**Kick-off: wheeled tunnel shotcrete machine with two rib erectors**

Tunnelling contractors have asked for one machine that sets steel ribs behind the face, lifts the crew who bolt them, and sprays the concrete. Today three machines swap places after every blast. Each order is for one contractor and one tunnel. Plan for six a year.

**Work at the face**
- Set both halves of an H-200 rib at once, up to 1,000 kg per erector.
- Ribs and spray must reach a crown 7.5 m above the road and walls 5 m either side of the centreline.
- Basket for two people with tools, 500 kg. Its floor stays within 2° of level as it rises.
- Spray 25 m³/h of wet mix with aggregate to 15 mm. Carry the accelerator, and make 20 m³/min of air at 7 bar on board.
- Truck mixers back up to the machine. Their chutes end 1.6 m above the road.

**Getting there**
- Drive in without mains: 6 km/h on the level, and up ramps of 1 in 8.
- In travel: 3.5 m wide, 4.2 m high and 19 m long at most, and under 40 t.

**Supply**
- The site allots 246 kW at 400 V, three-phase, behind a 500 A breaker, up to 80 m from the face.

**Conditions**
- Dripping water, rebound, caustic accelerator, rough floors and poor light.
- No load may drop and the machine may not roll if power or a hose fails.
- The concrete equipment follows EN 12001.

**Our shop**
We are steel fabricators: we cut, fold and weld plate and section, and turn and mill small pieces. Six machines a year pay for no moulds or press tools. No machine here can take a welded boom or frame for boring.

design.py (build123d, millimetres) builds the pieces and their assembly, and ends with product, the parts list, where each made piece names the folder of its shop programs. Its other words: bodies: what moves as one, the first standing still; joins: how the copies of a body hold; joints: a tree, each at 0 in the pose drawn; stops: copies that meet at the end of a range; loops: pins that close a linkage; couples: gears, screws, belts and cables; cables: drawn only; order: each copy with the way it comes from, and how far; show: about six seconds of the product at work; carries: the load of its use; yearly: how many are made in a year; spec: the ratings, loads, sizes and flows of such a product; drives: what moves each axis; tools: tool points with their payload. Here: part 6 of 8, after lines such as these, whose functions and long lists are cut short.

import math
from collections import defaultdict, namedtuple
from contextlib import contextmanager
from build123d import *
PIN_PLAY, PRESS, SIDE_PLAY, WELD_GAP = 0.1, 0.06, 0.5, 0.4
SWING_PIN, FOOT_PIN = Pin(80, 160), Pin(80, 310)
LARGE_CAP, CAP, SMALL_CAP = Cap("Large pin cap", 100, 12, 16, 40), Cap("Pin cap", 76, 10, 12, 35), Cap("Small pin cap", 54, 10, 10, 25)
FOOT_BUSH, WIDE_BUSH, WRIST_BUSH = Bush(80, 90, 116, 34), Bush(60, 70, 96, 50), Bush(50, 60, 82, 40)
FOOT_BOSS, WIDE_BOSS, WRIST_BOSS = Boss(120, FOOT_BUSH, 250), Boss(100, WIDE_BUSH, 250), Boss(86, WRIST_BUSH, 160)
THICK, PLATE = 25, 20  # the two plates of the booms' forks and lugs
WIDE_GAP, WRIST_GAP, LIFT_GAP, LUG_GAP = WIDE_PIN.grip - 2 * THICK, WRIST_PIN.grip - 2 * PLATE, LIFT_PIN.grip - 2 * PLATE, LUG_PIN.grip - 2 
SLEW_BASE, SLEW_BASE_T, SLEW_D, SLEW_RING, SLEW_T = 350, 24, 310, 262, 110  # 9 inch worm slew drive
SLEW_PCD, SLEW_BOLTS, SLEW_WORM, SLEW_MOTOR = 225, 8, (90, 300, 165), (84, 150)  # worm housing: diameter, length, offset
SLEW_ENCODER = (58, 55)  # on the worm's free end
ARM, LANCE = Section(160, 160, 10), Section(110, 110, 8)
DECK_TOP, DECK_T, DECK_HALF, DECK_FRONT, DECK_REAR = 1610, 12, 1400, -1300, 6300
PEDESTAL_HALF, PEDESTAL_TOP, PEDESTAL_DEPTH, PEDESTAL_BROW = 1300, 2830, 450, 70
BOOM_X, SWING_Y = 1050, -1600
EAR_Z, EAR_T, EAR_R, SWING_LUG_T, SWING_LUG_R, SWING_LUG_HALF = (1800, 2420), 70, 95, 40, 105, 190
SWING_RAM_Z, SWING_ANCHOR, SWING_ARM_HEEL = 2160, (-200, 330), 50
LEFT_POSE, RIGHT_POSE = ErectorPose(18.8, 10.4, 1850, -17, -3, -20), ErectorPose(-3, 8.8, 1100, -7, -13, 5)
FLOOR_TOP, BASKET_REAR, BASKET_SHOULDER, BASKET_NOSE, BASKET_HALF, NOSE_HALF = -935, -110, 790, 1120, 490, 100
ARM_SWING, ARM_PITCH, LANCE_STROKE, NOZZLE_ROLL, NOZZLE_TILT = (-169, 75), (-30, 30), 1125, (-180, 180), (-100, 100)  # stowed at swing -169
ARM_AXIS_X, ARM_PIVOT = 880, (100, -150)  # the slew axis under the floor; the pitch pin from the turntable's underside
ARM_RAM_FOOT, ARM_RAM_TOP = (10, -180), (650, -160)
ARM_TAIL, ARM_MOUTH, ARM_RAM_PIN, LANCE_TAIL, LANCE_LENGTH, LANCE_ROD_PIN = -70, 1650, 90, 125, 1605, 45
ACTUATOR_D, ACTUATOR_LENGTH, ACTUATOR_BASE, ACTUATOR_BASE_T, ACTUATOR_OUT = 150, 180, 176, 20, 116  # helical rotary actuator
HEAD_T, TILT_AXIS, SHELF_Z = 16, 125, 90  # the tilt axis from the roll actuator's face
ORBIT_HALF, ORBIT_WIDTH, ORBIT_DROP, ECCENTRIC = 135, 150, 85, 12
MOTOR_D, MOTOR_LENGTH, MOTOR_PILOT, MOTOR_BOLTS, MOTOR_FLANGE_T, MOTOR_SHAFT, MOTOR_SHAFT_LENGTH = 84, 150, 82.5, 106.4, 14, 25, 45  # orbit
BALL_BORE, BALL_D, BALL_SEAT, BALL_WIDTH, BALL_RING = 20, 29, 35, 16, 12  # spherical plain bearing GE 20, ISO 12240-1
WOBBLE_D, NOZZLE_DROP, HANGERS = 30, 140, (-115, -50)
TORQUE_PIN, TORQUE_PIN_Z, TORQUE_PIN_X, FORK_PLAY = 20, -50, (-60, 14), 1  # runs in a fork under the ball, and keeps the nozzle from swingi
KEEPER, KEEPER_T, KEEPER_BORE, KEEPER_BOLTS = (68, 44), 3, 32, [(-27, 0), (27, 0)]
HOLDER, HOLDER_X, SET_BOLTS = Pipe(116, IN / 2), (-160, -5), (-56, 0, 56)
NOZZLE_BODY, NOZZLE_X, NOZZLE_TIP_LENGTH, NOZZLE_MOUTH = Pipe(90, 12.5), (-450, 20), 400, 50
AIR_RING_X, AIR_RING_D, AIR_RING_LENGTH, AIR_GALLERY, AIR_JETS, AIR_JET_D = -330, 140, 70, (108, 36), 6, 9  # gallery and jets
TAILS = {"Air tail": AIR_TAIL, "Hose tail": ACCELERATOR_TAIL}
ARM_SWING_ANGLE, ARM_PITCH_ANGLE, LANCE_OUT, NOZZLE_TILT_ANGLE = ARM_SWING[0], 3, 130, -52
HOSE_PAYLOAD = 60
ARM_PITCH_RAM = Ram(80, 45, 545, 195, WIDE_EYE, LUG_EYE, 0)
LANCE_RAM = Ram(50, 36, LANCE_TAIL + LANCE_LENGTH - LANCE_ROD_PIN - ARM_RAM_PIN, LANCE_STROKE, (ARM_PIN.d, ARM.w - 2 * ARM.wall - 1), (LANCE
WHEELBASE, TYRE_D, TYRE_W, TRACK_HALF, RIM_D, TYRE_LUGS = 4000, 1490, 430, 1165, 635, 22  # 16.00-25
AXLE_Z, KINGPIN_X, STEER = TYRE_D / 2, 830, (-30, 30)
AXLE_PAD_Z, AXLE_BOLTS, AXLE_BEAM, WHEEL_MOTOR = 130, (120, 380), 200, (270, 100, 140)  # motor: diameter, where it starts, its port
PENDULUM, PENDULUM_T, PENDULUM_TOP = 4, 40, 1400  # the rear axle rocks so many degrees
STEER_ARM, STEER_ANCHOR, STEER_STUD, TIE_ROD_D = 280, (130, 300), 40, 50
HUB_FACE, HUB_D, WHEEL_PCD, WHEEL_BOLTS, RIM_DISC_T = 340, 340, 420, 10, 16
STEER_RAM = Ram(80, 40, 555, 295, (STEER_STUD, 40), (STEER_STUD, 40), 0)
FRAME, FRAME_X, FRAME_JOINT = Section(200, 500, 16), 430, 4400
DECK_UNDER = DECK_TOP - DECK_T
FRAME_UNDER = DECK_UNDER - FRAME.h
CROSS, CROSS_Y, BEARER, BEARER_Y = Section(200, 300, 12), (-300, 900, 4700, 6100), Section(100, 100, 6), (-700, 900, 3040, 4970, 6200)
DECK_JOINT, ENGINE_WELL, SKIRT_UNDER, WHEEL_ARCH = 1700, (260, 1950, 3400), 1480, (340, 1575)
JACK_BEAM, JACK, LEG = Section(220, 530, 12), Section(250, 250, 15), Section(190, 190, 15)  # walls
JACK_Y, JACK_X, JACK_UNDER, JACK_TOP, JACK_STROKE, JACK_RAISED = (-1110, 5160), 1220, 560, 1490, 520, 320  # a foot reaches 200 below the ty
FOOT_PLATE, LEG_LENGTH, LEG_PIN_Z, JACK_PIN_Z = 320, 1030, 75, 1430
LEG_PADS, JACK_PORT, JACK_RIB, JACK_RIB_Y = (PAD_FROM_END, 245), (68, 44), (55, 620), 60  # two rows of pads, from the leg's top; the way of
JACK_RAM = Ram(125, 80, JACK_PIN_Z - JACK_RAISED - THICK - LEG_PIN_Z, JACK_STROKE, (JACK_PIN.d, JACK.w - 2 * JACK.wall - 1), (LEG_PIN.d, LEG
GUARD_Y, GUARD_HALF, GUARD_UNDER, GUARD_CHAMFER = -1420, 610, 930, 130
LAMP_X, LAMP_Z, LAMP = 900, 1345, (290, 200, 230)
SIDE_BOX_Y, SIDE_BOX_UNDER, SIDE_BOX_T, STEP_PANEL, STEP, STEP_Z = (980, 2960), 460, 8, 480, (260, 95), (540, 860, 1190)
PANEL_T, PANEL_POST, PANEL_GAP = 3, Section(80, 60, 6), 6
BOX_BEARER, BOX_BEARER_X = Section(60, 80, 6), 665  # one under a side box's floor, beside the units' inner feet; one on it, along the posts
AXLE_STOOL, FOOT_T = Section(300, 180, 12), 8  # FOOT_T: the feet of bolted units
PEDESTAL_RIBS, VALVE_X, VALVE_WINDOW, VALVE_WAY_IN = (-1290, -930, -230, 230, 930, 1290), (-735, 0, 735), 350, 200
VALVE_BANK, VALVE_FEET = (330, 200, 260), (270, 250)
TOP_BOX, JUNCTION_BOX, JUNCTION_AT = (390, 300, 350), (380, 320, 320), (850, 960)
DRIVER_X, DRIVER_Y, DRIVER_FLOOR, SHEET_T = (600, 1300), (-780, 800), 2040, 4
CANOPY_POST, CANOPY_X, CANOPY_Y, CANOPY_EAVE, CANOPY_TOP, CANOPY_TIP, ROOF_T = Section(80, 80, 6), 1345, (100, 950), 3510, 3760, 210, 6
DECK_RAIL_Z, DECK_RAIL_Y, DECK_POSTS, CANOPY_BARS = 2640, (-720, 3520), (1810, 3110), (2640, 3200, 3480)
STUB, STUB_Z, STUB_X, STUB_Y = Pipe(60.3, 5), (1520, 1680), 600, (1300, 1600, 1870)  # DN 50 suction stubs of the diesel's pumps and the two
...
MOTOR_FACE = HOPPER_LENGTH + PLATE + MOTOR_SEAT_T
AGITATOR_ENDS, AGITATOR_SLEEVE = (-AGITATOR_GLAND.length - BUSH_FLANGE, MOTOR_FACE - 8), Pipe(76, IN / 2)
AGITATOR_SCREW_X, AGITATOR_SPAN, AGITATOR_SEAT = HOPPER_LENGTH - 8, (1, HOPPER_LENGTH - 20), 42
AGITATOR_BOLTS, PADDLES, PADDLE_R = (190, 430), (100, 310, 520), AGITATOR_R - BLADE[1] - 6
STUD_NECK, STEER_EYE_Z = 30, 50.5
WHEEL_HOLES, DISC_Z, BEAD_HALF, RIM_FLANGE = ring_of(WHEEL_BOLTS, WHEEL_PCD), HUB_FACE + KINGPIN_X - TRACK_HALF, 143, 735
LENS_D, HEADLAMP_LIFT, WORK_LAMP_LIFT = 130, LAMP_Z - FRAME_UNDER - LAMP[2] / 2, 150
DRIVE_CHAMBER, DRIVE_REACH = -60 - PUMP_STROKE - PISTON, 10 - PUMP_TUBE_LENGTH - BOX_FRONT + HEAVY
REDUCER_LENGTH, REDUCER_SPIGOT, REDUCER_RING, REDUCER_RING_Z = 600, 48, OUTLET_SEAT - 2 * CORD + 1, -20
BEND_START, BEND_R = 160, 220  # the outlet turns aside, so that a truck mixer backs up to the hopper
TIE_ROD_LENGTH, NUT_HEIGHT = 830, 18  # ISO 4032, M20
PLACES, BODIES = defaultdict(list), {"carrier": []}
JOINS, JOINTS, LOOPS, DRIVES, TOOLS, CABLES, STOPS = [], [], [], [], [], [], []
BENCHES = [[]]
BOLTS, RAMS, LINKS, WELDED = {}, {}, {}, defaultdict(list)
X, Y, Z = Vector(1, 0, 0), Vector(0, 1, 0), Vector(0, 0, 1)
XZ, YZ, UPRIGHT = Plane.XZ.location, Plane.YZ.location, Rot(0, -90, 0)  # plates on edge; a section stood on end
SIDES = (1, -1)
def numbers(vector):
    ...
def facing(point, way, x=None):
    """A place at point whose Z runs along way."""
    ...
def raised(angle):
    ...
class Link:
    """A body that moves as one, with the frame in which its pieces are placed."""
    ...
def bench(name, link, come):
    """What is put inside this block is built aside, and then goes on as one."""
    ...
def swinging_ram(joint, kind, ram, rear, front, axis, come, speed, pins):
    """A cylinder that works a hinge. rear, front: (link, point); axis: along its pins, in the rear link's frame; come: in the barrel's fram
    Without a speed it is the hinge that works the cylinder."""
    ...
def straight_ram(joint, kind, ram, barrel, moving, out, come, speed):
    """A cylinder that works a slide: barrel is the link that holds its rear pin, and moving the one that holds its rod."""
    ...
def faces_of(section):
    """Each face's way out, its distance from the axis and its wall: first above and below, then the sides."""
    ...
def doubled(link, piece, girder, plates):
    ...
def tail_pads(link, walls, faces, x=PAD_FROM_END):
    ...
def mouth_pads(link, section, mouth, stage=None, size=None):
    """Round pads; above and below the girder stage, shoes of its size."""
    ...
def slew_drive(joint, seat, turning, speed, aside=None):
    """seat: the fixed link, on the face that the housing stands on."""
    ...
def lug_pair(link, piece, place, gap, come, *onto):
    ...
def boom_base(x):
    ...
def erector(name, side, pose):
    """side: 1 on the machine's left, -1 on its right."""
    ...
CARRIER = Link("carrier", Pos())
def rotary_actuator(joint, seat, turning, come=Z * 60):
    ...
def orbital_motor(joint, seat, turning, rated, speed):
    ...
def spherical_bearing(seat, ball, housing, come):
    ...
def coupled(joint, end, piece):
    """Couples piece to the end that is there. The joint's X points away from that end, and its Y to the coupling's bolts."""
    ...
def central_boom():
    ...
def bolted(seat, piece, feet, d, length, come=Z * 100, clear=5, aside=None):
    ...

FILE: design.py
def spray_arm(basket):
    under = Pos(ARM_AXIS_X, 0, FLOOR_TOP - PLATE)
    table = basket.hinged("arm swing", "turntable", under, Z, ARM_SWING_ANGLE, ARM_SWING)
    slew_drive("arm swing", basket.at(under * Rot(0, 180, 0)), table.at(Rot(0, 180, 0)), 8, X * 120)
    fork = table.at(Pos(ARM_PIVOT[0], 0, ARM_PIVOT[1] - SLEW_T - PLATE))
    with bench("turntable", table, Z * -100):
        plate = table.put("Turntable", Pos(0, 0, -SLEW_T - PLATE / 2), Z * 100)
        for side in SIDES:
            fork.put("Arm fork", Pos(0, side * (WIDE_GAP + THICK) / 2) * XZ, Z * -100, plate)
    table.bolts(16, 40, Rot(0, 180, 0) * Pos(0, 0, SLEW_T + PLATE), SLEW_RING_HOLES)
    arm = fork.hinged("arm pitch", "spray arm", Pos(), -Y, ARM_PITCH_ANGLE, ARM_PITCH)
    JOINTS[-1]["after"] = {"arm swing": -ARM_SWING_ANGLE}
    lance = arm.sliding("arm slide", "lance", Pos(LANCE_TAIL), LANCE_OUT, LANCE_STROKE)
    with bench("spray arm", arm, Z * -400):
        tube = arm.put("Spray arm", Pos(), Z * 100)
        boss = arm.put("Wide boss", XZ, Y * 300, tube)
        doubled(arm.at(Pos(ARM_MOUTH)), "Arm collar", ARM, [tube] * 4)
        lug_pair(arm, "Arm lug", Pos(ARM_RAM_TOP[0], 0, -ARM.h / 2) * XZ, LUG_GAP, Z * -100, tube)
        arm.bushes(WIDE_BUSH, boss, (0, 0, 0), Y, WIDE_BOSS.length)
        roll = lance.hinged("nozzle roll", "roll bracket", Pos(LANCE_LENGTH + HEAD_T), X, 0, NOZZLE_ROLL)
        with bench("lance", lance, X * ARM_MOUTH):
            tube = lance.put("Lance", Pos(), Z * 100)
            lance.put("Lance end", Pos(LANCE_LENGTH + HEAD_T / 2) * YZ, X * 100, tube)
            tail_pads(lance, [tube] * 4, faces_of(LANCE))
            rotary_actuator("nozzle roll", lance.at(Pos(LANCE_LENGTH + HEAD_T) * YZ), roll.at(YZ))
            straight_ram("arm slide", "Lance cylinder", LANCE_RAM, arm.at(Pos(ARM_RAM_PIN)), lance, LANCE_OUT, X * -(LANCE_LENGTH + 20), 250)
            lance.pin("Lance pin", (LANCE_LENGTH - LANCE_ROD_PIN, 0, 0), Y)
        arm.pin("Arm pin", (ARM_RAM_PIN, 0, 0), Y)
        mouth_pads(arm, ARM, ARM_MOUTH)
    fork.pin("Wide pin", (0, 0, 0), Y)
    swinging_ram("arm pitch", "Arm pitch cylinder", ARM_PITCH_RAM, (fork, (ARM_RAM_FOOT[0], 0, ARM_RAM_FOOT[1])), (arm, (ARM_RAM_TOP[0], 0, ARM_RAM_TOP[1])),
                 -Y, Z * 200, 5, [("Wide pin", 1), ("Lug pin", 1)])

    bracket = roll.at(Pos(ACTUATOR_LENGTH))
    with bench("roll bracket", bracket, X * 100):
        plate = bracket.put("Roll plate", Pos(HEAD_T / 2) * YZ, X * 100)
        bracket.put("Tilt shelf", Pos(TILT_AXIS, 0, SHELF_Z + HEAD_T / 2), Z * 100, plate)
    bracket.bolts(12, 35, Pos(HEAD_T) * YZ, ACTUATOR_RING)
    shelf = Pos(TILT_AXIS, 0, SHELF_Z)
    tilt = bracket.hinged("nozzle tilt", "orbit frame", shelf, Z, NOZZLE_TILT_ANGLE, NOZZLE_TILT)
    frame = tilt.at(Pos(0, 0, -ACTUATOR_LENGTH - HEAD_T - ORBIT_DROP))
    crank = frame.hinged("nozzle orbit", "eccentric", Pos(), X)
    nozzle = Link("nozzle", frame.frame * Pos(BALL_X) * raised(-WOBBLE_ANGLE))
    JOINTS.append({"name": "nozzle ball", "type": "ball", "on": frame.name, "moves": nozzle.name, "at": numbers(nozzle.point(0, 0, 0)), "axis": numbers(nozzle.way(X)),
                   "range": {"tilt": [-2 * WOBBLE_ANGLE, 2 * WOBBLE_ANGLE], "lean": [-2 * WOBBLE_ANGLE, 2 * WOBBLE_ANGLE], "turn": [-1, 1]}})
    LOOPS.append({"between": [nozzle.name, crank.name], "type": "ball", "at": numbers(crank.point(CRANK_X, 0, ECCENTRIC)), "axis": numbers(crank.way(X))})
    rotary_actuator("nozzle tilt", bracket.at(shelf * Rot(180, 0, 0) * Rot(0, 0, -90)), tilt.at(Rot(180, 0, 0)), Z * 200)
    with bench("orbit frame", frame, Z * -100):
        bridge = frame.put("Orbit bridge", Pos(0, 0, ORBIT_DROP + HEAD_T / 2), Z * 100)
        frame.put("Orbit motor leg", Pos(-BALL_X) * YZ, Z * -100, bridge)
        leg = frame.put("Orbit ball leg", Pos(BALL_X) * YZ, Z * -100, bridge)
        spherical_bearing(frame.at(Pos(BALL_X) * YZ), nozzle.at(YZ), leg, Z * 40)
        for s in SIDES:
            face = frame.at(facing((BALL_X + s * BALL_RING / 2, 0, 0), X * s, Y))
            face.put("Ball keeper", Pos(0, 0, KEEPER_T / 2), Z * 20, join=None)
            face.bolts(6, 8, Pos(0, 0, KEEPER_T), KEEPER_BOLTS)
    frame.bolts(12, 35, Pos(0, 0, ORBIT_DROP) * Rot(180, 0, 0), ACTUATOR_RING)
    jet = nozzle.at(Pos(0, 0, -NOZZLE_DROP))
    with bench("nozzle cradle", nozzle, [X * -20, Z * -200]):
        bar = nozzle.put("Wobble rod", YZ, X * 100)
        hangers = [nozzle.put("Nozzle hanger", Pos(x) * YZ, X * way * 100, bar) for x, way in zip(HANGERS, (-1, 1))]
        nozzle.put("Torque pin", Pos(0, 0, TORQUE_PIN_Z), X * 100, hangers[1])
        jet.put("Nozzle holder", Pos(), X * 200, *hangers)
    with bench("eccentric", nozzle, X * -100):
        disc = crank.put("Eccentric", Pos(ECCENTRIC_START) * YZ, X * 100)
        spherical_bearing(crank.at(Pos(CRANK_X, 0, ECCENTRIC) * YZ), nozzle.at(Pos(-WOBBLE_LENGTH) * YZ), disc, Z * 40)
    orbital_motor("nozzle orbit", frame.at(Pos(-ORBIT_HALF) * YZ), crank.at(Pos(-ORBIT_HALF) * YZ), 100, 360)
    crank.put("Set screw", facing((ECCENTRIC_START + SET_SCREW_AT, 0, -SET_SCREW_TOP), -Z), Z * -26)
    with bench("nozzle body", jet, X * -350):
        body = jet.put("Nozzle body", Pos(), X * 100)
        jet.put("Air ring", Pos(AIR_RING_X) * YZ, X * -220, body)
        joints = [jet.at(Pos(x + way * LINE_END) * half_turn(way)) for x, way in zip(NOZZLE_X, (-1, 1))]
        collars = [joint.put("Line collar", Rot(0, 0, 180) * YZ, X * 60, body) for joint in joints]
        for piece, tail in TAILS.items():
            way = (-Z).rotate(Axis.X, tail.angle)
            jet.put(piece, facing(X * AIR_RING_X + way * AIR_RING_D / 2, way), way * 30)
    jet.bolts(12, 20, Pos(HOLDER_MIDDLE, 0, -NOZZLE_BODY.d / 2 - 20) * Rot(180, 0, 0), [(x, 0) for x in SET_BOLTS])
    for joint, collar, piece in zip(joints, collars, ("Hose end", "Nozzle tip")):
        coupled(joint.at(Rot(180, 0, 0)), collar, piece)
    LINKS["jet"] = jet
    TOOLS.append({"on": body, "at": numbers(jet.point(JET_MOUTH, 0, 0)), "payload_kg": HOSE_PAYLOAD})


ALONG = Rot(0, 0, 90)  # a section laid along the machine


def half_turn(side):
    return Rot(0, 0, 90 - 90 * side)


def closed(link, piece, fold, place, t, *onto):
    """The two end plates of a folded cover at place."""
    return [link.at(place).put(piece, Pos(0, 0, z), Z * way * 50, *onto) for z, way in ((-t / 2, -1), (fold.width + t / 2, 1))]


def mount(seat, piece, unit, length=20, come=Z * 100, clear=5, aside=None):
    return bolted(seat, piece, unit.feet, unit.bolt, length, come, clear, aside)

def weld_chassis():
    c, z = CARRIER, DECK_UNDER - FRAME.h / 2
    cross = lambda y, *onto: c.put("Cross member", Pos(-FRAME_INSIDE, y, z), Z * 500, *onto)
    front = {1: c.put("Front frame rail", Pos(FRAME_X, DECK_ENDS[0], z) * ALONG, Z * 100)}
    members = [cross(y, front[1]) for y in CROSS_Y[:2]]
    front[-1] = c.put("Front frame rail", Pos(-FRAME_X, DECK_ENDS[0], z) * ALONG, X * -100, *members)
    rear = {s: c.put("Rear frame rail", Pos(s * FRAME_X, FRAME_JOINT, z) * ALONG, Y * 100, front[s]) for s in SIDES}
    for y in CROSS_Y[2:]:
        cross(y, *rear.values())
    rail_at = lambda side, y: (front if y < FRAME_JOINT else rear)[side]
    for s in SIDES:
        for y in BEARER_Y:
            c.put("Deck bearer", Pos(s * FRAME_OUTSIDE, y, DECK_UNDER - BEARER.h / 2) * half_turn(s), X * s * 100, rail_at(s, y))
        stools = [c.put("Axle stool", Pos(s * FRAME_X, y, AXLE_SEAT_Z + THICK) * UPRIGHT, Z * -100, front[s]) for y in (0, WHEELBASE)]
        c.put("Axle seat", Pos(s * FRAME_X, 0, AXLE_SEAT_Z + THICK / 2), Z * -100, stools[0])
        c.put("Pendulum plate", Pos(0, WHEELBASE + s * (FOOT_PIN.grip - PENDULUM_T) / 2, AXLE_Z) * XZ, Z * 900, *front.values())
        STOPS.append({"joint": "rear axle", "at": s * PENDULUM, "between": ["Pendulum axle housing-1", stools[1]]})
    c.put("Transfer seat", Pos(0, WHEELBASE / 2, FRAME_UNDER - PLATE / 2), Z * -100, *front.values())
    beams = []
    for y, rails in zip(JACK_Y, (front, rear)):
        beams.append(c.put("Jack beam", Pos(0, y, JACK_BEAM_Z), Z * -100, *rails.values()))
        for s in SIDES:
            axis = c.at(Pos(s * JACK_X, y) * half_turn(s))
            tube = axis.put("Jack tube", Pos(0, 0, JACK_UNDER) * UPRIGHT, X * 100, beams[-1])
            axis.put("Jack cap", Pos(0, 0, JACK_TOP + PLATE / 2), X * 300, tube)
            for k in SIDES:
                axis.put("Jack rib", Pos(JACK.w / 2, k * JACK_RIB_Y, (JACK_UNDER + JACK_TOP - JACK_RIB[1]) / 2) * XZ, X * 100, tube)
    ties = [c.put("Pedestal tie", Pos(s * x) * YZ, Z * 100, front[s]) for s in SIDES for x in TIE_X]
    decks = [c.put("Front deck", Pos(0, 0, DECK_TOP - DECK_T / 2), Z * 700, *front.values())]
    decks.append(c.put("Rear deck", Pos(0, 0, DECK_TOP - DECK_T / 2), Z * 100, decks[0], *front.values(), *rear.values()))
    for s in SIDES:
        box = c.put("Side box", Pos((FRAME_OUTSIDE if s > 0 else -DECK_INSIDE), SIDE_BOX_MIDDLE) * YZ, X * s * 100, front[s], *decks)
        start = SIDE_BOX_Y[0] + SIDE_BOX_T + SIDE_BOX.r
        c.put("Box bearer", Pos(s * BOX_BEARER_X, start, SIDE_BOX_UNDER - BOX_BEARER.h / 2) * ALONG, Z * -100, box)
        sill = c.put("Box bearer", Pos(s * (DECK_INSIDE - PANEL_POST.h - BOX_BEARER.w / 2), start, SIDE_BOX_FLOOR + BOX_BEARER.h / 2) * ALONG, X * s * 200, box)
        for y in PANEL_POSTS:
            deck = decks[SIDE_BOX_MIDDLE + y > DECK_JOINT]
            c.put("Panel post", Pos(s * (DECK_INSIDE - PANEL_POST.h / 2), SIDE_BOX_MIDDLE + y, SIDE_BOX_FLOOR) * half_turn(s) * UPRIGHT, X * s * 100, box, sill, deck)
        for piece, deck in zip(("Front skirt", "Rear skirt"), decks):
            c.put(piece, Pos(s * (DECK_HALF - DECK_T / 2)) * YZ, X * s * 100, deck)
    ends = [c.put("End skirt", Pos(0, y) * XZ, Y * way * 100, deck) for y, way, deck in zip((DECK_FRONT + DECK_T / 2, DECK_REAR - DECK_T / 2), (-1, 1), decks)]
    wrap = c.put("Guard wrap", Pos(0, JACK_Y[0] - JACK_BEAM.w / 2) * XZ, Y * -200, beams[0])
    guard = c.put("Front guard", Pos(0, GUARD_Y + HEAD_T / 2) * XZ, Y * -100, wrap)
    c.put("Guard lid", Pos(0, 0, DECK_TOP - DECK_T / 2), Z * 100, guard, ends[0])
    weld_pedestal(decks[0], ties)
    weld_station(decks)
    weld_platform(rear)
    return decks


def weld_pedestal(deck, ties):
    c = CARRIER
    face = c.put("Pedestal face", Pos(0, DECK_FRONT + THICK / 2) * XZ, Z * 100, deck, *ties)
    ribs = [c.put("Pedestal rib", Pos(x) * YZ, Y * 100, face, deck) for x in PEDESTAL_RIBS]
    back = c.put("Pedestal back", Pos(0, PEDESTAL_REAR - HEAD_T / 2) * XZ, Y * 100, deck, *ribs, *ties)
    c.put("Pedestal top", Pos(0, 0, PEDESTAL_TOP + PLATE / 2), Z * 100, face, back)
    for x, side in ((BOOM_X, -1), (0, 1), (-BOOM_X, 1)):
        base = boom_base(x)
        for z in EAR_Z:
            for k in SIDES:
                base.put("Swing lug", Pos(0, 0, z + k * (SWING_PIN.grip - SWING_LUG_T) / 2), X * 100, face)
        lug_pair(base, "Anchor lug", Pos(SWING_ANCHOR[0], side * SWING_ANCHOR[1], SWING_RAM_Z), LUG_GAP, X * 100, face)


SEAT_PLACE, CONSOLE_PLACE = Pos(SEAT_X - SEAT_BOX.width / 2) * YZ, Pos(SEAT_X - CONSOLE.width / 2) * YZ


def weld_station(decks):
    c = CARRIER
    floor = c.put("Driver deck", Pos(0, DRIVER_Y[1]) * XZ, Z * 100, decks[0])
    closed(c, "Driver deck end", DRIVER_DECK, Pos(0, DRIVER_Y[1]) * XZ, SHEET_T, floor)
    for piece, fold, place in (("Seat box", SEAT_BOX, SEAT_PLACE), ("Console", CONSOLE, CONSOLE_PLACE)):
        closed(c, f"{piece} end", fold, place, SHEET_T, c.put(piece, place, Z * 100, floor))
    posts = [c.put("Canopy post", Pos(CANOPY_X, y, DECK_TOP) * UPRIGHT, Z * 100, decks[0]) for y in CANOPY_Y]
    for z in CANOPY_BARS:
        c.put("Canopy bar", Pos(CANOPY_X, CANOPY_Y[0] + CANOPY_POST.w / 2, z) * ALONG, X * 100, *posts)
    ribs = [c.put("Canopy rib", Pos(0, y) * XZ, Z * 100, post) for y, post in zip(CANOPY_Y, posts)]
    c.put("Canopy roof", Pos(0, (sum(CANOPY_Y) + ROOF.width) / 2) * XZ, Z * 100, *ribs)
    c.put("Front handrail", Pos(CANOPY_X) * YZ, Z * 100, posts[0], decks[0])
    stakes = [c.put("Handrail post", Pos(CANOPY_X, y, DECK_UNDER) * UPRIGHT, Z * 100, decks[1]) for y in DECK_POSTS]
    c.put("Rear handrail", Pos(CANOPY_X) * YZ, Z * 100, posts[1], decks[1], *stakes)
    legs = [c.put("Stand leg", Pos(*p, DECK_TOP) * UPRIGHT, Z * 100, decks[1]) for p in STAND_LEGS]
    z, (left, front) = STAND_TOP - STAND_T - STAND.h / 2, STAND_LEGS[0]
    beams = [c.put("Stand beam", Pos(STAND_LEGS[k][0], front + STAND.w / 2, z) * ALONG, Z * 100, *legs[k:k + 2]) for k in (0, 2)]
    bars = [c.put("Stand bar", Pos(left + STAND.w / 2, TANK_AT[1] + y, z), Z * 100, *beams) for y in STAND_BARS]
    bars += [c.put("Stand bar", Pos(left + STAND.w / 2, STAND_LEGS[k][1], z), Z * 100, legs[k], legs[k + 2]) for k in (0, 1)]
    top = c.put("Stand top", Pos(*TANK_AT, STAND_TOP - STAND_T / 2), Z * 100, *legs, *beams, *bars)
    for side in SIDES:
        c.put("Tank stop", Pos(*TANK_AT, STAND_TOP) * half_turn(side) * Pos(0, -TANK[1] / 2 - TANK_STOP_PLAY), Z * 100, top)
    stand = c.put("Reel stand", Pos(REEL_STAND_X - PLATE / 2, REEL_Y, REEL_Z) * YZ, Z * 100, decks[1])
    for y in (-200, 200):
        c.put("Reel gusset", Pos(REEL_STAND_X - PLATE, REEL_Y + y, DECK_TOP) * XZ, X * -100, stand, decks[1])
    for x in REEL_HOOP_X:
        c.put("Reel hoop", Pos(x) * YZ, Z * 100, decks[1])
    c.put("Cable duct", Pos(DUCT_X[0], DUCT_Y, DECK_TOP + BEARER.h / 2), Z * 100, decks[1])
    c.put("Reel guard", Pos(0, 0, DECK_TOP), X * 100, "Rear skirt-1")
    for y in PLINTH_Y:
        c.put("Compressor bearer", Pos(COMPRESSOR_X, y, DECK_TOP + PLINTH.h / 2), Z * 100, decks[y > DECK_JOINT])


def weld_platform(rails):
    c = CARRIER
    hangers = [c.put("Platform hanger", Pos(s * FRAME_X, HANGER_Y, LOW_TOP) * UPRIGHT, Z * -100, rails[s]) for s in SIDES]
    deck = c.put("Platform deck", Pos(0, 0, LOW_TOP - LOW_T / 2), Z * -100, *hangers)
    z = LOW_UNDER - LOW_BEAM.h / 2
    for s in SIDES:
        beam = c.put("Platform beam", Pos(s * FRAME_X, LOW_Y[0], z) * ALONG, Z * -100, deck)
        ties = [c.put("Platform tie", Pos(s * FRAME_OUTSIDE, y, z) * half_turn(s), Z * -250, deck, beam) for y in (LOW_Y[0] + 70, LOW_Y[1] - 70)]
        c.put("Platform edge", Pos(s * LOW_EDGE_X, LOW_Y[0], z) * ALONG, X * s * 100, deck, *ties)
    bay = c.put("Dosing bay", Pos(0, 0, LOW_TOP), Z * 100, deck)
    roof = c.put("Dosing bay roof", Pos(0, 0, DOSING_TOP + FOOT_T / 2), Z * 100, bay)
    c.put("Cable screen", Pos(0, 0, DOSING_TOP + FOOT_T), Z * 100, roof)


def axle(name, housing, piece, turn):
    """turn: 1 where the steering cylinder lies behind the axle."""
    parts, knuckles, hubs = [housing.copy(piece)], {}, {}
    for s in SIDES:
        wheel = f"{name} {'left' if s * turn > 0 else 'right'}"
        knuckles[s] = housing.hinged(f"{name} steering" if s > 0 else f"{wheel} kingpin", f"{wheel} knuckle", Pos(s * KINGPIN_X) * half_turn(s), Z, 0, STEER)
        hubs[s] = knuckles[s].hinged(f"{wheel} wheel", f"{wheel} wheel", Pos(), X * s * turn)
        parts += [knuckles[s].copy("Steering knuckle"), hubs[s].copy("Wheel hub", YZ)]
        DRIVES.append({"joint": f"{wheel} wheel", "by": parts[-2:], "rated": 13500, "peak": 18000, "speed": 150, "brake": True})
    bar = knuckles[1].hinged(f"{name} tie rod pin", f"{name} tie rod", Pos(0, -STEER_ARM, STEER_EYE_Z), Z)
    parts.append(bar.copy("Tie rod", Pos(-KINGPIN_X)))
    LOOPS.append({"between": [bar.name, knuckles[-1].name], "at": numbers(bar.point(-2 * KINGPIN_X, 0, 0)), "axis": [0, 0, 1]})
    swinging_ram(f"{name} steering", "Steering cylinder", STEER_RAM, (housing, (*STEER_ANCHOR, STEER_EYE_Z)), (knuckles[1], (0, STEER_ARM, STEER_EYE_Z)), -Z, None, 10, [])
    housing.step(parts + DRIVES[-1]["by"], Z * -300)
    for s in SIDES:
        centre = hubs[s].at(Pos(TRACK_HALF - KINGPIN_X) * YZ)
        wheel = [centre.copy("Rim"), centre.copy("Tyre")]
        centre.step(wheel, Z * 450)
        JOINS.append([*wheel, "press"])
        centre.bolts(20, 45, Pos(0, 0, DISC_Z + RIM_DISC_T), WHEEL_HOLES, 220)


def jack(name, x, y, out):
    top = CARRIER.at(Pos(x, y, JACK_PIN_Z) * Rot(0, 0, 180 * (x < 0)) * Rot(0, 90, 0))
    leg = top.sliding(name, f"{name} leg", Pos(), out, JACK_STROKE)
    sole = JACK_RAM.closed + LEG_PIN_Z
    with bench(name, leg, X * LEG_LENGTH):
        foot = leg.put("Jack foot", Pos(sole + THICK / 2) * YZ, X * 100)
        tube = leg.put("Jack leg", Pos(sole - LEG_LENGTH), X * -100, foot)
        for x in LEG_PADS:
            tail_pads(leg, [tube] * 4, faces_of(LEG), sole - LEG_LENGTH + x)
        straight_ram(name, "Jack cylinder", JACK_RAM, top, leg, out, X * -LEG_LENGTH, 50)
        leg.pin("Leg pin", (JACK_RAM.closed, 0, 0), Y * (-1 if x * y < 0 else 1))
    top.pin("Jack pin", (0, 0, 0), Y * (-1 if x * y < 0 else 1))


def hatch(seat):
    """The gasket and cover of the ring that is welded on seat."""
    gap = HATCH_GASKET - HATCH_SQUEEZE
    seat.put("Hatch gasket", Pos(0, 0, PLATE - HATCH_SQUEEZE / 2), Z * 30, join=None)
    seat.put("Hatch cover", Pos(0, 0, PLATE + gap), Z * 30, join=None)
    seat.bolts(10, 30, Pos(0, 0, PLATE + gap + FOOT_T), HATCH_BOLTS)


def service_lid(seat, come=Z * 50):
    seat.put("Service lid", Pos(0, 0, PANEL_T / 2), come, join=None)
    seat.bolts(8, 12, Pos(0, 0, PANEL_T), LID_SCREWS)


def concrete_pump():
    pump = CARRIER.at(Pos(0, PUMP_Y, PUMP_Z) * ALONG)
    across = lambda x, y=0, z=0: Pos(x, y, z) * YZ
    back = lambda x, y=0, z=0: Pos(x, y, z) * YZ * Rot(0, 180, 0)
    with bench("concrete pump", pump, X * 2200):
        skid = pump.put("Pump skid", Pos(0, 0, SKID_TOP - PLATE / 2), Z * 100)
        front = pump.put("Hopper front", across(-HOPPER_WALL / 2), X * 100, skid)
        shell = pump.put("Hopper shell", across(0), X * 100, front)
        rear = pump.put("Hopper back", across(HOPPER_LENGTH + PLATE / 2), X * 100, shell)
        rib = pump.put("Hopper rib", Pos(HOPPER_LENGTH + PLATE, 0, SHAFT_Z + HOPPER_RIB_Z), X * 100, rear)
        ribs = [pump.put("Outlet rib", Pos(HOPPER_LENGTH + PLATE, side * OUTLET_RIB_Y, SHAFT_Z) * XZ, X * 250, rear, rib) for side in SIDES]
        pump.put("Outlet tie", Pos(HOPPER_LENGTH + PLATE, 0, SHAFT_Z - HOPPER_RIB_Z), X * 250, rear, *ribs)
        pump.put("Motor seat", across(MOTOR_FACE - MOTOR_SEAT_T / 2, 0, AGITATOR_Z), X * 100, rear)
        floor = pump.at(Pos(HOPPER_HATCH_X, 0, HOPPER_BOTTOM[1] - HOPPER_T / 2) * Rot(180, 0, 0))
        floor.put("Hatch ring", Pos(), Z * 50, shell)
        glands = [(name, gland, pump.at(across(0, 0, z))) for name, gland, z in (("Shaft", SHAFT_GLAND, SHAFT_Z), ("Agitator", AGITATOR_GLAND, AGITATOR_Z))]
        bosses = [seat.put(f"{name} boss", Pos(), Z * -100, front) for name, _, seat in glands]
        bracket = pump.put("Shift bracket", Pos(0, SHIFT_ROOT - PLATE / 2) * XZ, X * -100, front)
        lug_pair(pump, "Arm lug", across(LEVER_X, SHIFT_ROOT, SHIFT_ANCHOR[1]) * Rot(0, 0, 90), LUG_GAP, Y * 100, bracket)
        for side in SIDES:
            pump.put("Shift gusset", Pos(0, 0, SHIFT_ANCHOR[1] + side * (SHIFT_BRACKET + THICK) / 2), Z * side * 50, front, bracket)
        for (name, gland, seat), boss in zip(glands, bosses):
            seat.bushes(gland.bush, boss, (0, 0, -(gland.length + seal_depth(gland)) / 2), Z, gland.length - seal_depth(gland))
            seat.put(f"{name} seal", Pos(0, 0, -gland.seal[1]), Z * 30, boss, join="press")
            seat.put("Grease nipple", facing(((gland.d - WELD_GAP) / 2, 0, -gland.length / 2), X), X * 15, join=None)
        pump.put("Agitator seal", back(HOPPER_LENGTH + AGITATOR_GLAND.seal[1], 0, AGITATOR_Z), X * -30, rear, join="press")
        hatch(floor)
        with bench("spectacle plate", pump, [X * 60, Z * 1000]):
            spectacles = pump.put("Spectacle plate", across(0), X * 60, join=None)
            for y, _ in TUBE_AXES:
                pump.put("Cylinder ring", across(CORD_DEPTH / 2, y), X * -20, spectacles, join="press")
        pump.bolts(20, 60, back(-HOPPER_WALL), SPECTACLE_BOLTS)
        with bench("pumping cylinders", pump, [X * -(HOPPER_WALL + 5), Z * 30, X * -400]):
            trough = pump.put("Water box trough", across(BOX_FRONT), Z * 100)
            web = pump.put("Water box web", Pos(BOX_FRONT) * XZ, Z * 320, trough)
            pump.put("Water box front", across(BOX_FRONT - HEAVY / 2), X * -100, trough, web)
            wall = pump.put("Water box back", across(BOX_REAR + PLATE / 2), X * 100, trough, web)
            pump.put("Tube locator", across(BOX_REAR + 1.5 * PLATE), X * 100, wall)
            pump.put("Drain plug", facing((BOX_FRONT + WATER_BOX / 2, -BOX_SIDE - BOX_T / 2, BOX_DRAIN_Z), -Y), Y * -30, join=None)
            for (y, _), name, out in zip(TUBE_AXES, ("left", "right"), (0, PUMP_STROKE)):
                seat = pump.at(Pos(BOX_FRONT - HEAVY, y))
                ram = seat.sliding(f"{name} pump stroke", f"{name} pump piston", Pos(), out, PUMP_STROKE)
                parts = [seat.copy("Drive cylinder barrel"), ram.copy("Drive cylinder rod")]
                seat.step(parts, X * -(DRIVE_REACH + out + 10))
                seat.bolts(16, 40, back(-PLATE), DRIVE_HOLES)
                ram.put("Concrete piston", across(DRIVE_REACH), X * 100)
                ram.bolts(20, 60, across(DRIVE_REACH + 30), clear=30)
                pump.put("Concrete cylinder", across(-PUMP_TUBE_LENGTH, y), X * (PUMP_TUBE_LENGTH + 10))
                DRIVES.append({"joint": JOINTS[-1]["name"], "by": parts, "rated": 164900, "peak": 196300, "speed": 400, "brake": False})
                STOPS.extend({"joint": JOINTS[-1]["name"], "at": at, "between": parts} for at in JOINTS[-1]["range"])
        pump.step([pump.copy("Pump stay", back(-TIE_ROD_LENGTH, *p)) for p in grid(*TIE_RODS)], X * -(TIE_ROD_LENGTH + 10))
        for side in SIDES:
            pump.step([pump.copy("Stay nut", back(BOX_REAR, y, z)) for y, z in grid(*TIE_RODS) if y * side > 0], [X * -60, Y * side * 300])

        swing = pump.hinged("swing tube", "swing tube", Pos(0, 0, SHAFT_Z), X, SWING_ANGLE, (-SWING_ANGLE, SWING_ANGLE))
        on_edge = Rot(90, 0, 0)
        with bench("swing tube", swing, pump.way(Z).rotate(Axis.Z, -90).rotate(Axis.X, -SWING_ANGLE) * 1100):
            inlet = swing.put("Swing tube end", Pos(S_START, 0, -SWING_RADIUS) * on_edge, X * -100)
            arm = swing.put("Swing tube arm", across(ARM_X + THICK / 2), X * -100, inlet)
            swing.put("Lever hub", across(SHAFT_JOURNAL[1]), X * -100, arm)
            middle = swing.put("Swing tube middle", Pos(S_KNEES[0], 0, -SWING_RADIUS) * raised(S_ANGLE) * on_edge, X * 100, inlet)
            knee = swing.put("Swing tube knee", Pos(JOURNAL_X) * on_edge * Rot(0, 0, 180), X * 100, middle)
            swing.put("Outlet journal", across(JOURNAL_X), X * 100, knee)
            with bench("cutting ring", swing, X * -60):
                ring = swing.put("Cutting ring", across(SPECTACLE_T, 0, -SWING_RADIUS), X * -60)
                swing.put("Rubber spring", across(SPECTACLE_T + RING_SHOULDER - SPRING_SQUEEZE / 2, 0, -SWING_RADIUS), X * 60, ring, join="press")
        swing.put("Swing shaft", YZ, X * -(SHAFT_ENDS[1] + SHAFT_GLAND.length + 20))
        with bench("shift lever", swing, X * -110):
            hub = swing.put("Lever hub", across(HUB_SEAT - SHAFT_HUB[1]), X * 100)
            for side in SIDES:
                swing.put("Shift lever", across(LEVER_X + side * (LUG_GAP + PLATE) / 2), X * side * 100, hub)
        swing.put(LARGE_CAP.name, across(SHAFT_ENDS[1]), X * 30)
        swing.bolts(LARGE_CAP.bolt, LARGE_CAP.length, across(SHAFT_ENDS[1] + LARGE_CAP.t))
        hub_end = swing.at(back(HUB_SEAT - SHAFT_HUB[1]))
        for piece, z in (("Adjusting stud", STUD_LENGTH - STUD_IN - TAKE_UP), (THRUST_CAP.name, 0), ("Stay nut", THRUST_CAP.t), ("Stay nut", THRUST_CAP.t + NUT_HEIGHT)):  # one nut sets the spring, one locks it
            hub_end.put(piece, Pos(0, 0, z), Z * round(150 - z))
        swinging_ram("swing tube", "Shift cylinder", SHIFT_RAM, (pump, (LEVER_X, *SHIFT_ANCHOR)), (swing, (LEVER_X, 0, SHIFT_ARM)), -X, Z * 200, 240, [("Lug pin", -1, None, [X * -700, Z * 600]), ("Lug pin", -1)])
        outlet = pump.at(across(HOPPER_LENGTH + PLATE, 0, SHAFT_Z))
        with bench("outlet", outlet, Z * 130):
            housing = outlet.put("Outlet housing", Pos(), Z * 100)
            outlet.put("Outlet bush", Pos(0, 0, OUTLET_REACH + OUTLET_LIP), Z * 130, housing, join="press")
            outlet.put("Outlet seal", Pos(0, 0, OUTLET_REACH + OUTLET_LIP + OUTLET_BUSH_LENGTH), Z * 90, housing, join="press")
        with bench("reducer", outlet, Z * 100):
            reducer = outlet.put("Outlet reducer", Pos(0, 0, PLATE), Z * 100)
            outlet.put("Reducer ring", Pos(0, 0, PLATE + REDUCER_RING_Z), Z * -50, reducer, join="press")
        behind_bend = [(x, y) for x, y in OUTLET_BOLTS if x > S_PIPE.d / 2]
        outlet.bolts(12, 60, Pos(0, 0, 2 * PLATE), behind_bend, 100, Y * -500)
        outlet.bolts(12, 60, Pos(0, 0, 2 * PLATE), [p for p in OUTLET_BOLTS if p not in behind_bend], 500)
        coupled(pump.at(Pos(HOPPER_LENGTH + 2 * PLATE + BEND_START + BEND_R, BEND_R + REDUCER_LENGTH, SHAFT_Z) * ALONG), reducer, "Hose end")
        pump.put("Grease nipple", across(HOPPER_LENGTH + PLATE, *GREASE_AT), X * 15)

        agitator = pump.hinged("agitator", "agitator", Pos(0, 0, AGITATOR_Z), X)
        with bench("agitator", agitator, Z * 450):
            sleeve = agitator.put("Agitator sleeve", Pos(), Z * 100)
            for k, x in enumerate(PADDLES):
                spokes = agitator.at(across(x) * Rot(0, 0, 60 * k))
                paddle = spokes.put("Paddle", Pos(), Z * HOPPER_LENGTH, sleeve)
                for s in SIDES:
                    spokes.put("Paddle blade", facing(X * s * PADDLE_R, (Y * s).rotate(Axis.X, s * BLADE_PITCH), Z.rotate(Axis.X, s * BLADE_PITCH)), X * s * 50, paddle)
        agitator.put("Agitator shaft", YZ, X * (MOTOR_FACE + AGITATOR_GLAND.length + 20))
        agitator.bolts(12, 80, Pos(0, 0, AGITATOR_SLEEVE.d / 2), [(x, 0) for x in AGITATOR_BOLTS])
        orbital_motor("agitator", pump.at(back(MOTOR_FACE, 0, AGITATOR_Z)), agitator.at(back(MOTOR_FACE)), 240, 180)
        agitator.put("Set screw", facing((AGITATOR_SCREW_X, 0, -SET_SCREW_TOP), -Z), [Z * -26, Y * 180, Z * 450])
        mount(pump.at(across(0) * GRATE_SWITCH_PLANE.location), "Grate switch", GRATE_SWITCH, 16, Y * -60)
        mount(pump.at(across(HOPPER_LENGTH + PLATE, *HOPPER_STOP_AT)), "Stop button", STOP, 16)
        pump.put("Hopper grate", Pos(0, 0, RIM_TOP + DECK_T / 2), Z * 100)
        pump.bolts(10, 30, Pos(0, 0, RIM_TOP + DECK_T), GRATE_BOLTS)
        mount(pump.at(Pos(*VIBRATOR_AT, RIM_TOP + DECK_T)), "Vibrator", VIBRATOR)
    pump.bolts(16, 30, Pos(0, 0, SKID_TOP), SKID_FEET[:4], 900)
    pump.bolts(16, 30, Pos(0, 0, SKID_TOP), SKID_FEET[4:], aside=[X * -320, Z * 900])
    service_lid(pump.at(Pos(BOX_FRONT + WATER_BOX / 2, 0, BOX_TOP)))
    with bench("shift guard", pump, [X * (SHIFT_GUARD_X + 20), Z * 600]):
        place = Pos(0, SHIFT_GUARD_Y[1]) * XZ
        closed(pump, "Shift guard end", SHIFT_GUARD, place, PANEL_T, pump.put("Shift guard", place, Z * 100))
    pump.bolts(10, 16, back(-HOPPER_WALL - PANEL_T), [(-y, z) for y, z in SHIFT_GUARD_BOLTS])

def cable_reel():
    seat = CARRIER.at(Pos(REEL_STAND_X, REEL_Y, REEL_Z))
    reel = seat.hinged("cable reel", "reel", Pos(), X)
    parts = [seat.copy("Reel motor case", YZ), reel.copy("Reel motor hub", YZ)]
    seat.step(parts, X * 200)
    seat.bolts(16, 40, Pos(-PLATE) * YZ * Rot(180, 0, 0), REEL_BOLTS)
    DRIVES.append({"joint": "cable reel", "by": parts, "rated": 1500, "peak": 2000, "speed": 160, "brake": True})
    drum_end, width = reel.at(Pos(REEL_MOTOR_LENGTH)), REEL_X[1] - REEL_X[0]
    with bench("reel", reel, Z * 1600):
        drum = drum_end.put("Reel drum", Pos(), Z * 100)
        drum_end.put("Reel hub", Pos(PLATE / 2) * YZ, X * -100, drum)
        for x, way in ((12 + REEL_T / 2, -1), (width - 12 - REEL_T / 2, 1)):
            drum_end.put("Reel flange", Pos(x) * YZ, X * way * 100, drum)
        coil = drum_end.copy("Cable coil", Pos(12 + REEL_T) * YZ)
        BENCHES[-1].append({"put": [coil], "in_place": "wound"})
    drum_end.bolts(16, 40, Pos(PLATE) * YZ, REEL_BOLTS, 390, Y * 620)
    guard = CARRIER.at(Pos(0, 0, DECK_TOP) * SLIP_RING_PLANE.location)
    guard.step([guard.copy("Slip ring"), Link(reel.name, guard.frame).copy("Slip ring rotor")], Z * (DECK_HALF - REEL_X[0] + 10))
    guard.bolts(SLIP_RING.bolt, 12, Pos(0, 0, FOOT_T), SLIP_RING.feet)


def control_cabinet():
    base = CARRIER.at(Pos(*CABINET_AT, DECK_TOP))
    box = base.at(Pos(0, 0, FOOT_T))
    wall, door = box.at(CABINET_BACK.location), box.at(Pos(-CABINET_HALF[0]) * Rot(0, 0, 180) * YZ)
    with bench("control cabinet", base, Z * 100):
        plate = base.put("Cabinet base", Pos(0, 0, FOOT_T / 2), Z * 100)
        shell = box.put("Cabinet", Pos(), Z * 100, plate)
        jambs = [door.put("Cabinet jamb", Pos(y, 0, -FOOT_T / 2), Z * 100, shell) for y in (-JAMB_Y, JAMB_Y)]
        for z in (SILL_W / 2, CABINET.width - SILL_W / 2):
            door.put("Cabinet sill", Pos(0, z, -FOOT_T / 2), Z * 100, *jambs)
        box.put("Cabinet roof", Pos(0, 0, CABINET.width + CABINET_T / 2), Z * 100, shell)
        for piece, unit, at in SWITCHGEAR:
            inward = [X * -at[0] / 5] * bool(at[0])
            mount(wall.at(Pos(*at)), piece, unit, 16, [Z * 200, *inward, Z * 260], 200, inward)
        board, past_jamb = wall.at(Pos(*BOARD_AT)), [Z * 200, X * -100, Z * 260]
        board.step([board.copy("Standoff", Pos(*p)) for p in grid(*BOARD_HOLES)], past_jamb)
        board.put("Valve driver board", Pos(0, 0, STANDOFF), past_jamb)
        board.bolts(4, 8, Pos(0, 0, STANDOFF + BOARD_T), grid(*BOARD_HOLES), 200, X * -100)
        mount(wall.at(Pos(0, CABLE_SLOT_Z, -CABINET_T) * Rot(0, 180, 0)), "Cable transit", TRANSIT, 16)
        door.put("Door gasket", Pos(0, 0, -DOOR_SQUEEZE / 2), Z * 100, join=None)
        door.put("Cabinet door", Pos(0, 0, DOOR_OUT - CABINET_T / 2), Z * 100, join=None)
        door.bolts(10, 16, Pos(0, 0, DOOR_OUT), DOOR_BOLTS)
        mount(door.at(Pos(*DOOR_STOP_AT, DOOR_OUT)), "Stop button", STOP, 16)
        mount(door.at(Pos(*HANDLE_AT, DOOR_OUT)), "Breaker handle", HANDLE, 16, Z * 320)
    base.bolts(12, 20, Pos(0, 0, FOOT_T), CABINET_UNIT.feet)


def lamp(seat, piece, unit, lift, come):
    with bench(f"{piece} {len(PLACES[piece]) + 1}", seat, come):
        housing = seat.put(piece, Pos(), Z * 100)
        seat.put("Lamp lens", facing((0, 20 - unit.size[1] / 2, lift + unit.size[2] / 2), -Y), Y * -50, housing, join="press")
    seat.bolts(unit.bolt, 20, Pos(0, 0, FOOT_T), unit.feet)


def equip_carrier(decks):
    c = CARRIER
    on_deck = lambda at: c.at(Pos(*at, DECK_TOP))
    for s, piece in ((1, "Fuel tank"), (-1, "Battery box")):
        for piece, unit, at in (("Power pack", POWER_PACK, PACK_AT), (piece, FUEL_TANK, FUEL_AT)):
            x = at[0] if s > 0 else at[0] - FRAME_OUTSIDE - DECK_INSIDE
            mount(c.at(Pos(x, at[1], SIDE_BOX_FLOOR)), piece, unit, 20, [Z * 5, X * -x, Z * -700], 2, X * -x)
        face = c.at(Pos(s * DECK_INSIDE, SIDE_BOX_MIDDLE) * half_turn(s) * YZ)
        for piece, y, half, turn in (("Side door", PANEL_POSTS[0] + DOOR_HALF, DOOR_HALF, 0), ("Step panel", 0, STEP_PANEL / 2, 0), ("Side door", PANEL_POSTS[3] - DOOR_HALF, DOOR_HALF, 180)):
            face.put(piece, Pos(y, 0, PANEL_T / 2) * Rot(0, turn, 0), Z * 100)
            face.bolts(10, 16, Pos(y, 0, PANEL_T), panel_bolts(half))
    mount(c.at(Pos(0, WHEELBASE / 2, FRAME_UNDER - PLATE) * Rot(180, 0, 0)), "Flow divider", DIVIDER, 30, Z * 600)
    front, rear = c.at(Pos(0, 0, AXLE_Z)), c.hinged("rear axle", "rear axle", Pos(0, WHEELBASE, AXLE_Z) * half_turn(-1), Y, 0, (-PENDULUM, PENDULUM))
    JOINTS[-1]["holds_by"] = "load"
    axle("front", front, "Axle housing", 1)
    front.bolts(20, 60, Pos(0, 0, AXLE_BEAM / 2) * Rot(180, 0, 0), [(s * FRAME_X + x, y) for s in SIDES for x, y in grid(*AXLE_BOLTS)])
    axle("rear", rear, "Pendulum axle housing", -1)
    c.pin("Foot pin", (0, WHEELBASE, AXLE_Z), -Y, approach=[Z * -500])
    for end, y, out in (("front", JACK_Y[0], JACK_RAISED), ("rear", JACK_Y[1], 0)):
        for s, side in ((1, "left"), (-1, "right")):
            jack(f"{end} {side} jack", s * JACK_X, y, out)
    for x in VALVE_X:
        way_in = [X * -math.copysign(VALVE_WAY_IN, x)] * bool(x) + [Y * 420]
        mount(on_deck((x, PEDESTAL_Y)), "Valve bank", VALVE_UNIT, come=[Z * 670, *way_in, Z * 900], clear=700, aside=way_in)
    mount(on_deck(WASHER_AT), "Washer", WASHER, come=[Z * 5, X * -800], aside=X * -800)
    for at in PEDALS:
        mount(c.at(Pos(*at, DRIVER_FLOOR)), "Pedal valve", PEDAL, 12)
    mount(c.at(CONSOLE_PLACE * DASH_PLANE.location * Pos(*DASH_PANEL_AT)), "Dash panel", DASH_PANEL, 12)
    mount(c.at(SEAT_PLACE * SEAT_PLANE.location), "Seat", SEAT, 12, [Z * 400, X * -1200], 600, X * -1200)
    mount(c.at(CONSOLE_PLACE * DASH_PLANE.location), "Steering unit", STEERING, 12, clear=100, aside=X * -600)
    engine = mount(on_deck((0, ENGINE_Y)), "Diesel engine", ENGINE, 20, Z * 600)
    mount(on_deck((0, RADIATOR_Y)), "Radiator", RADIATOR)
    mount(on_deck(COOLER_AT), "Oil cooler", COOLER)
    hood = on_deck(HOOD_AT)
    with bench("engine hood", hood, Z * 1000):
        place = Pos(0, HOOD.width / 2) * XZ
        closed(hood, "Hood grille", HOOD, place, SHEET_T, hood.put("Engine hood", place, Z * 100))
    hood.bolts(10, 16, Pos(0, 0, SHEET_T), HOOD_UNIT.feet)
    for seat in LID_SEATS:
        service_lid(hood.at(place * seat), Z * 50 if seat in LID_SEATS[:2] else [Z * 25, X * 900])
    c.put("Exhaust pipe", Pos(*EXHAUST_AT, EXHAUST_STUB) * YZ, Z * 60, engine, join="clamp")
    for y in COMPRESSOR_Y:
        mount(c.at(Pos(COMPRESSOR_X, y, COMPRESSOR_Z)), "Compressor", COMPRESSOR_UNIT, 30, X * -1000)
    tank, place = on_deck(OIL_AT), Pos(0, OIL_SHELL.width / 2) * XZ
    with bench("oil tank", tank, [Z * 1200, X * -300]):
        plate = tank.put("Oil tank base", Pos(0, 0, FOOT_T / 2), Z * 100)
        for x, y in STUBS:
            c.put("Suction stub", Pos(x, y, STUB_Z[0]) * UPRIGHT, Z * 200, plate)
        tank.put("Oil tank baffle", Pos(BAFFLE_X - OIL_AT[0]) * YZ, Z * 100, plate)
        shell, side = tank.put("Oil tank shell", place, Z * 700, plate), tank.at(place * OIL_SIDE.location)
        closed(tank, "Oil tank end", OIL_SHELL, place, SHEET_T, shell, plate)
        side.put("Hatch ring", Pos(*OIL_HATCH_AT), Z * 50, shell)
        hatch(side.at(Pos(*OIL_HATCH_AT)))
        mount(side.at(Pos(*GAUGE_AT)), "Level gauge", GAUGE, 12)
        c.put("Drain plug", facing((*OIL_DRAIN, DECK_TOP), -Z), Z * -30, join=None)
    tank.bolts(12, 20, Pos(0, 0, FOOT_T), OIL_UNIT.feet)
    for piece, unit, at in (("Return filter", FILTER, FILTER_AT), ("Beacon", BEACON, BEACON_AT)):
        mount(tank.at(place * OIL_TOP.location * Pos(*at)), piece, unit, 12)
    stand = c.at(Pos(*TANK_AT, STAND_TOP))
    stand.put("Accelerator tank", Pos(), Z * 350, "Stand top-1", join="rests")
    for y in STRAP_Y:
        with bench(f"tank strap {STRAP_Y.index(y) + 1}", stand, Z * 1000):
            strap = stand.put("Tank strap", Pos(0, y + STRAP_W / 2) * XZ, Z * 100)
            stand.put("Strap pad", Pos(0, y, TANK[2] + STRAP_PAD / 2 - STRAP_SQUEEZE), Z * -1000, strap, join="glue")
        stand.bolts(STRAP_BOLT, STRAP_BOLT_LENGTH, Pos(0, y, STRAP_T), [(x * STRAP_BOLT_X, 0) for x in SIDES])
    for x, way in zip(DUCT_X, (-X, X)):
        c.put("Duct bush", facing((x, DUCT_Y, DECK_TOP + BEARER.h / 2), way), way * 30, "Cable duct-1", join="press")
    cable_reel()
    control_cabinet()
    clamps = [mount(on_deck((LINE_X, y)), "Pipe clamp", CLAMP_UNIT) for y in LINE_CLAMPS]
    line = c.at(Pos(LINE_X, 0, LINE_Z))
    joints = [line.at(Pos(0, y + way * LINE_END) * Rot(0, 0, 90 * way) * Rot(90 * way, 0, 0)) for y, way in zip(LINE_Y, (-1, 1))]
    with bench("delivery pipe", line, [Z * 60, X * -300]):
        pipe = line.put("Delivery pipe", Pos(0, LINE_Y[0]) * ALONG, Z * 100)
        collars = [joint.put("Line collar", Rot(0, 0, 180) * YZ, X * 60, pipe) for joint in joints]
    JOINS.extend([pipe, clamp, "clamp"] for clamp in clamps)
    for y in LINE_CLAMPS:
        line.put("Pipe clamp cap", Pos(0, y), Z * 60, join=None)
        line.bolts(8, 65, Pos(0, y, CLAMP_CAP), CLAMP_BOLTS)
    for joint, collar in zip(joints, collars):
        coupled(joint.at(Rot(180, 0, 0)), collar, "Hose end")
    mount(c.at(Pos(*DOSING_AT, LOW_TOP)), "Dosing pump", DOSING_PUMP, 20, [Z * 5, X * -600])
    mount(c.at(Pos(*WATER_AT, LOW_TOP)), "Water tank", WATER_UNIT)
    mount(c.at(Pos(*PUMP_VALVE_AT, LOW_TOP)), "Valve bank", VALVE_UNIT)
    concrete_pump()
    for y in CANOPY_Y:
        mount(c.at(facing((CANOPY_X, y + CANOPY_POST.w / 2, STOP_Z), Y, -X)), "Stop button", STOP, 16)
    mount(c.at(OUTER_WALL.location * Pos(BAY_STOP_AT[0], LOW_TOP + BAY_STOP_AT[1])), "Stop button", STOP, 16)
    for k, x in enumerate(REEL_HOOP_X, 1):
        c.put("Hoop plug", facing((x, *REEL_HOOP[-1]), -Y), Y * -20, f"Reel hoop-{k}", join="press")
    c.put("Lead bush", facing((DRIVER_X[1] - SHEET_T, CANOPY_Y[0], STOP_LEAD_Z), -X), [X * -100, Y * -920, X * 400], "Canopy post-1", join="press")
    mount(on_deck(EXTINGUISHER_AT), "Extinguisher", EXTINGUISHER)
    c.put("Wheel chock", Pos(*CHOCK_AT, DECK_TOP), Z * 100, decks[0], join="rests")
    for x in (-LAMP_X, LAMP_X):
        lamp(c.at(Pos(x, JACK_Y[0], FRAME_UNDER)), "Headlamp", HEADLAMP, HEADLAMP_LIFT, Y * -400)
    for at in WORK_LAMP_AT:
        lamp(c.at(Pos(*at, PEDESTAL_TOP + PLATE)), "Work lamp", WORK_LAMP, WORK_LAMP_LIFT, Z * 100)
    mount(c.at(Pos(*TOP_AT, PEDESTAL_TOP + PLATE)), "Radio receiver box", TOP_UNIT)
    mount(c.at(Pos(JUNCTION_AT[0], JACK_Y[0] - JACK_BEAM.w / 2, JUNCTION_AT[1]) * XZ), "Junction box", JUNCTION, come=Z * 250)


equip_carrier(weld_chassis())
central_boom()
erector("left erector", 1, LEFT_POSE)
erector("right erector", -1, RIGHT_POSE)


# ================================================================ hoses and cables
HOSE_GREY, HOSE_RED, TIE_ORANGE = "#b9b5b2 plastic", "#b8583c plastic", "#f08a1c plastic"
BANK_TOP, HOSE_SPARE = DECK_TOP + VALVE_BANK[2], 150  # a telescope's loop is so much longer than its full stroke asks
MOTOR_PORT, ACTUATOR_PORT = [(-MOTOR_D / 2 - 70, 0, -100), (-MOTOR_D / 2, 0, -100)], [(0, ACTUATOR_D / 2 + 80, 90), (0, ACTUATOR_D / 2 + 12, 90)]
WORM_Z = SLEW_BASE_T + SLEW_WORM[0] / 2 - 10
SLEW_PORT = [(SLEW_WORM[1] / 2 + 120, SLEW_WORM[2], WORM_Z + 4 + SLEW_MOTOR[0] / 2 + k) for k in (70, 0)]
ENCODER_PORT = [(20 - SLEW_WORM[1] / 2, SLEW_WORM[2] + SLEW_ENCODER[0] / 2 + k, WORM_Z) for k in (50, 0)]


def through_pedestal(bank_x, x, z):
    """From a valve bank up, over the ties and out of the pedestal's face."""
    y = PEDESTAL_Y + 20
    return CARRIER.via((bank_x, y, BANK_TOP), (bank_x, y, 2150), ((bank_x + x) / 2, y - 30, z - 60), (x, DECK_FRONT + 10, z))


def sagging(start, end, length):
    """A loop of this length between two clamps."""
    (near, a), (far, b) = start[0], end[0]
    depth = 0.46 * math.sqrt(length ** 2 - (b - a).length ** 2)
    return [*start, *[(body, a + (b - a) * along - Z * depth * down) for body, along, down in ((near, 0.24, 0.68), (far, 0.5, 1), (far, 0.76, 0.68))], *end]
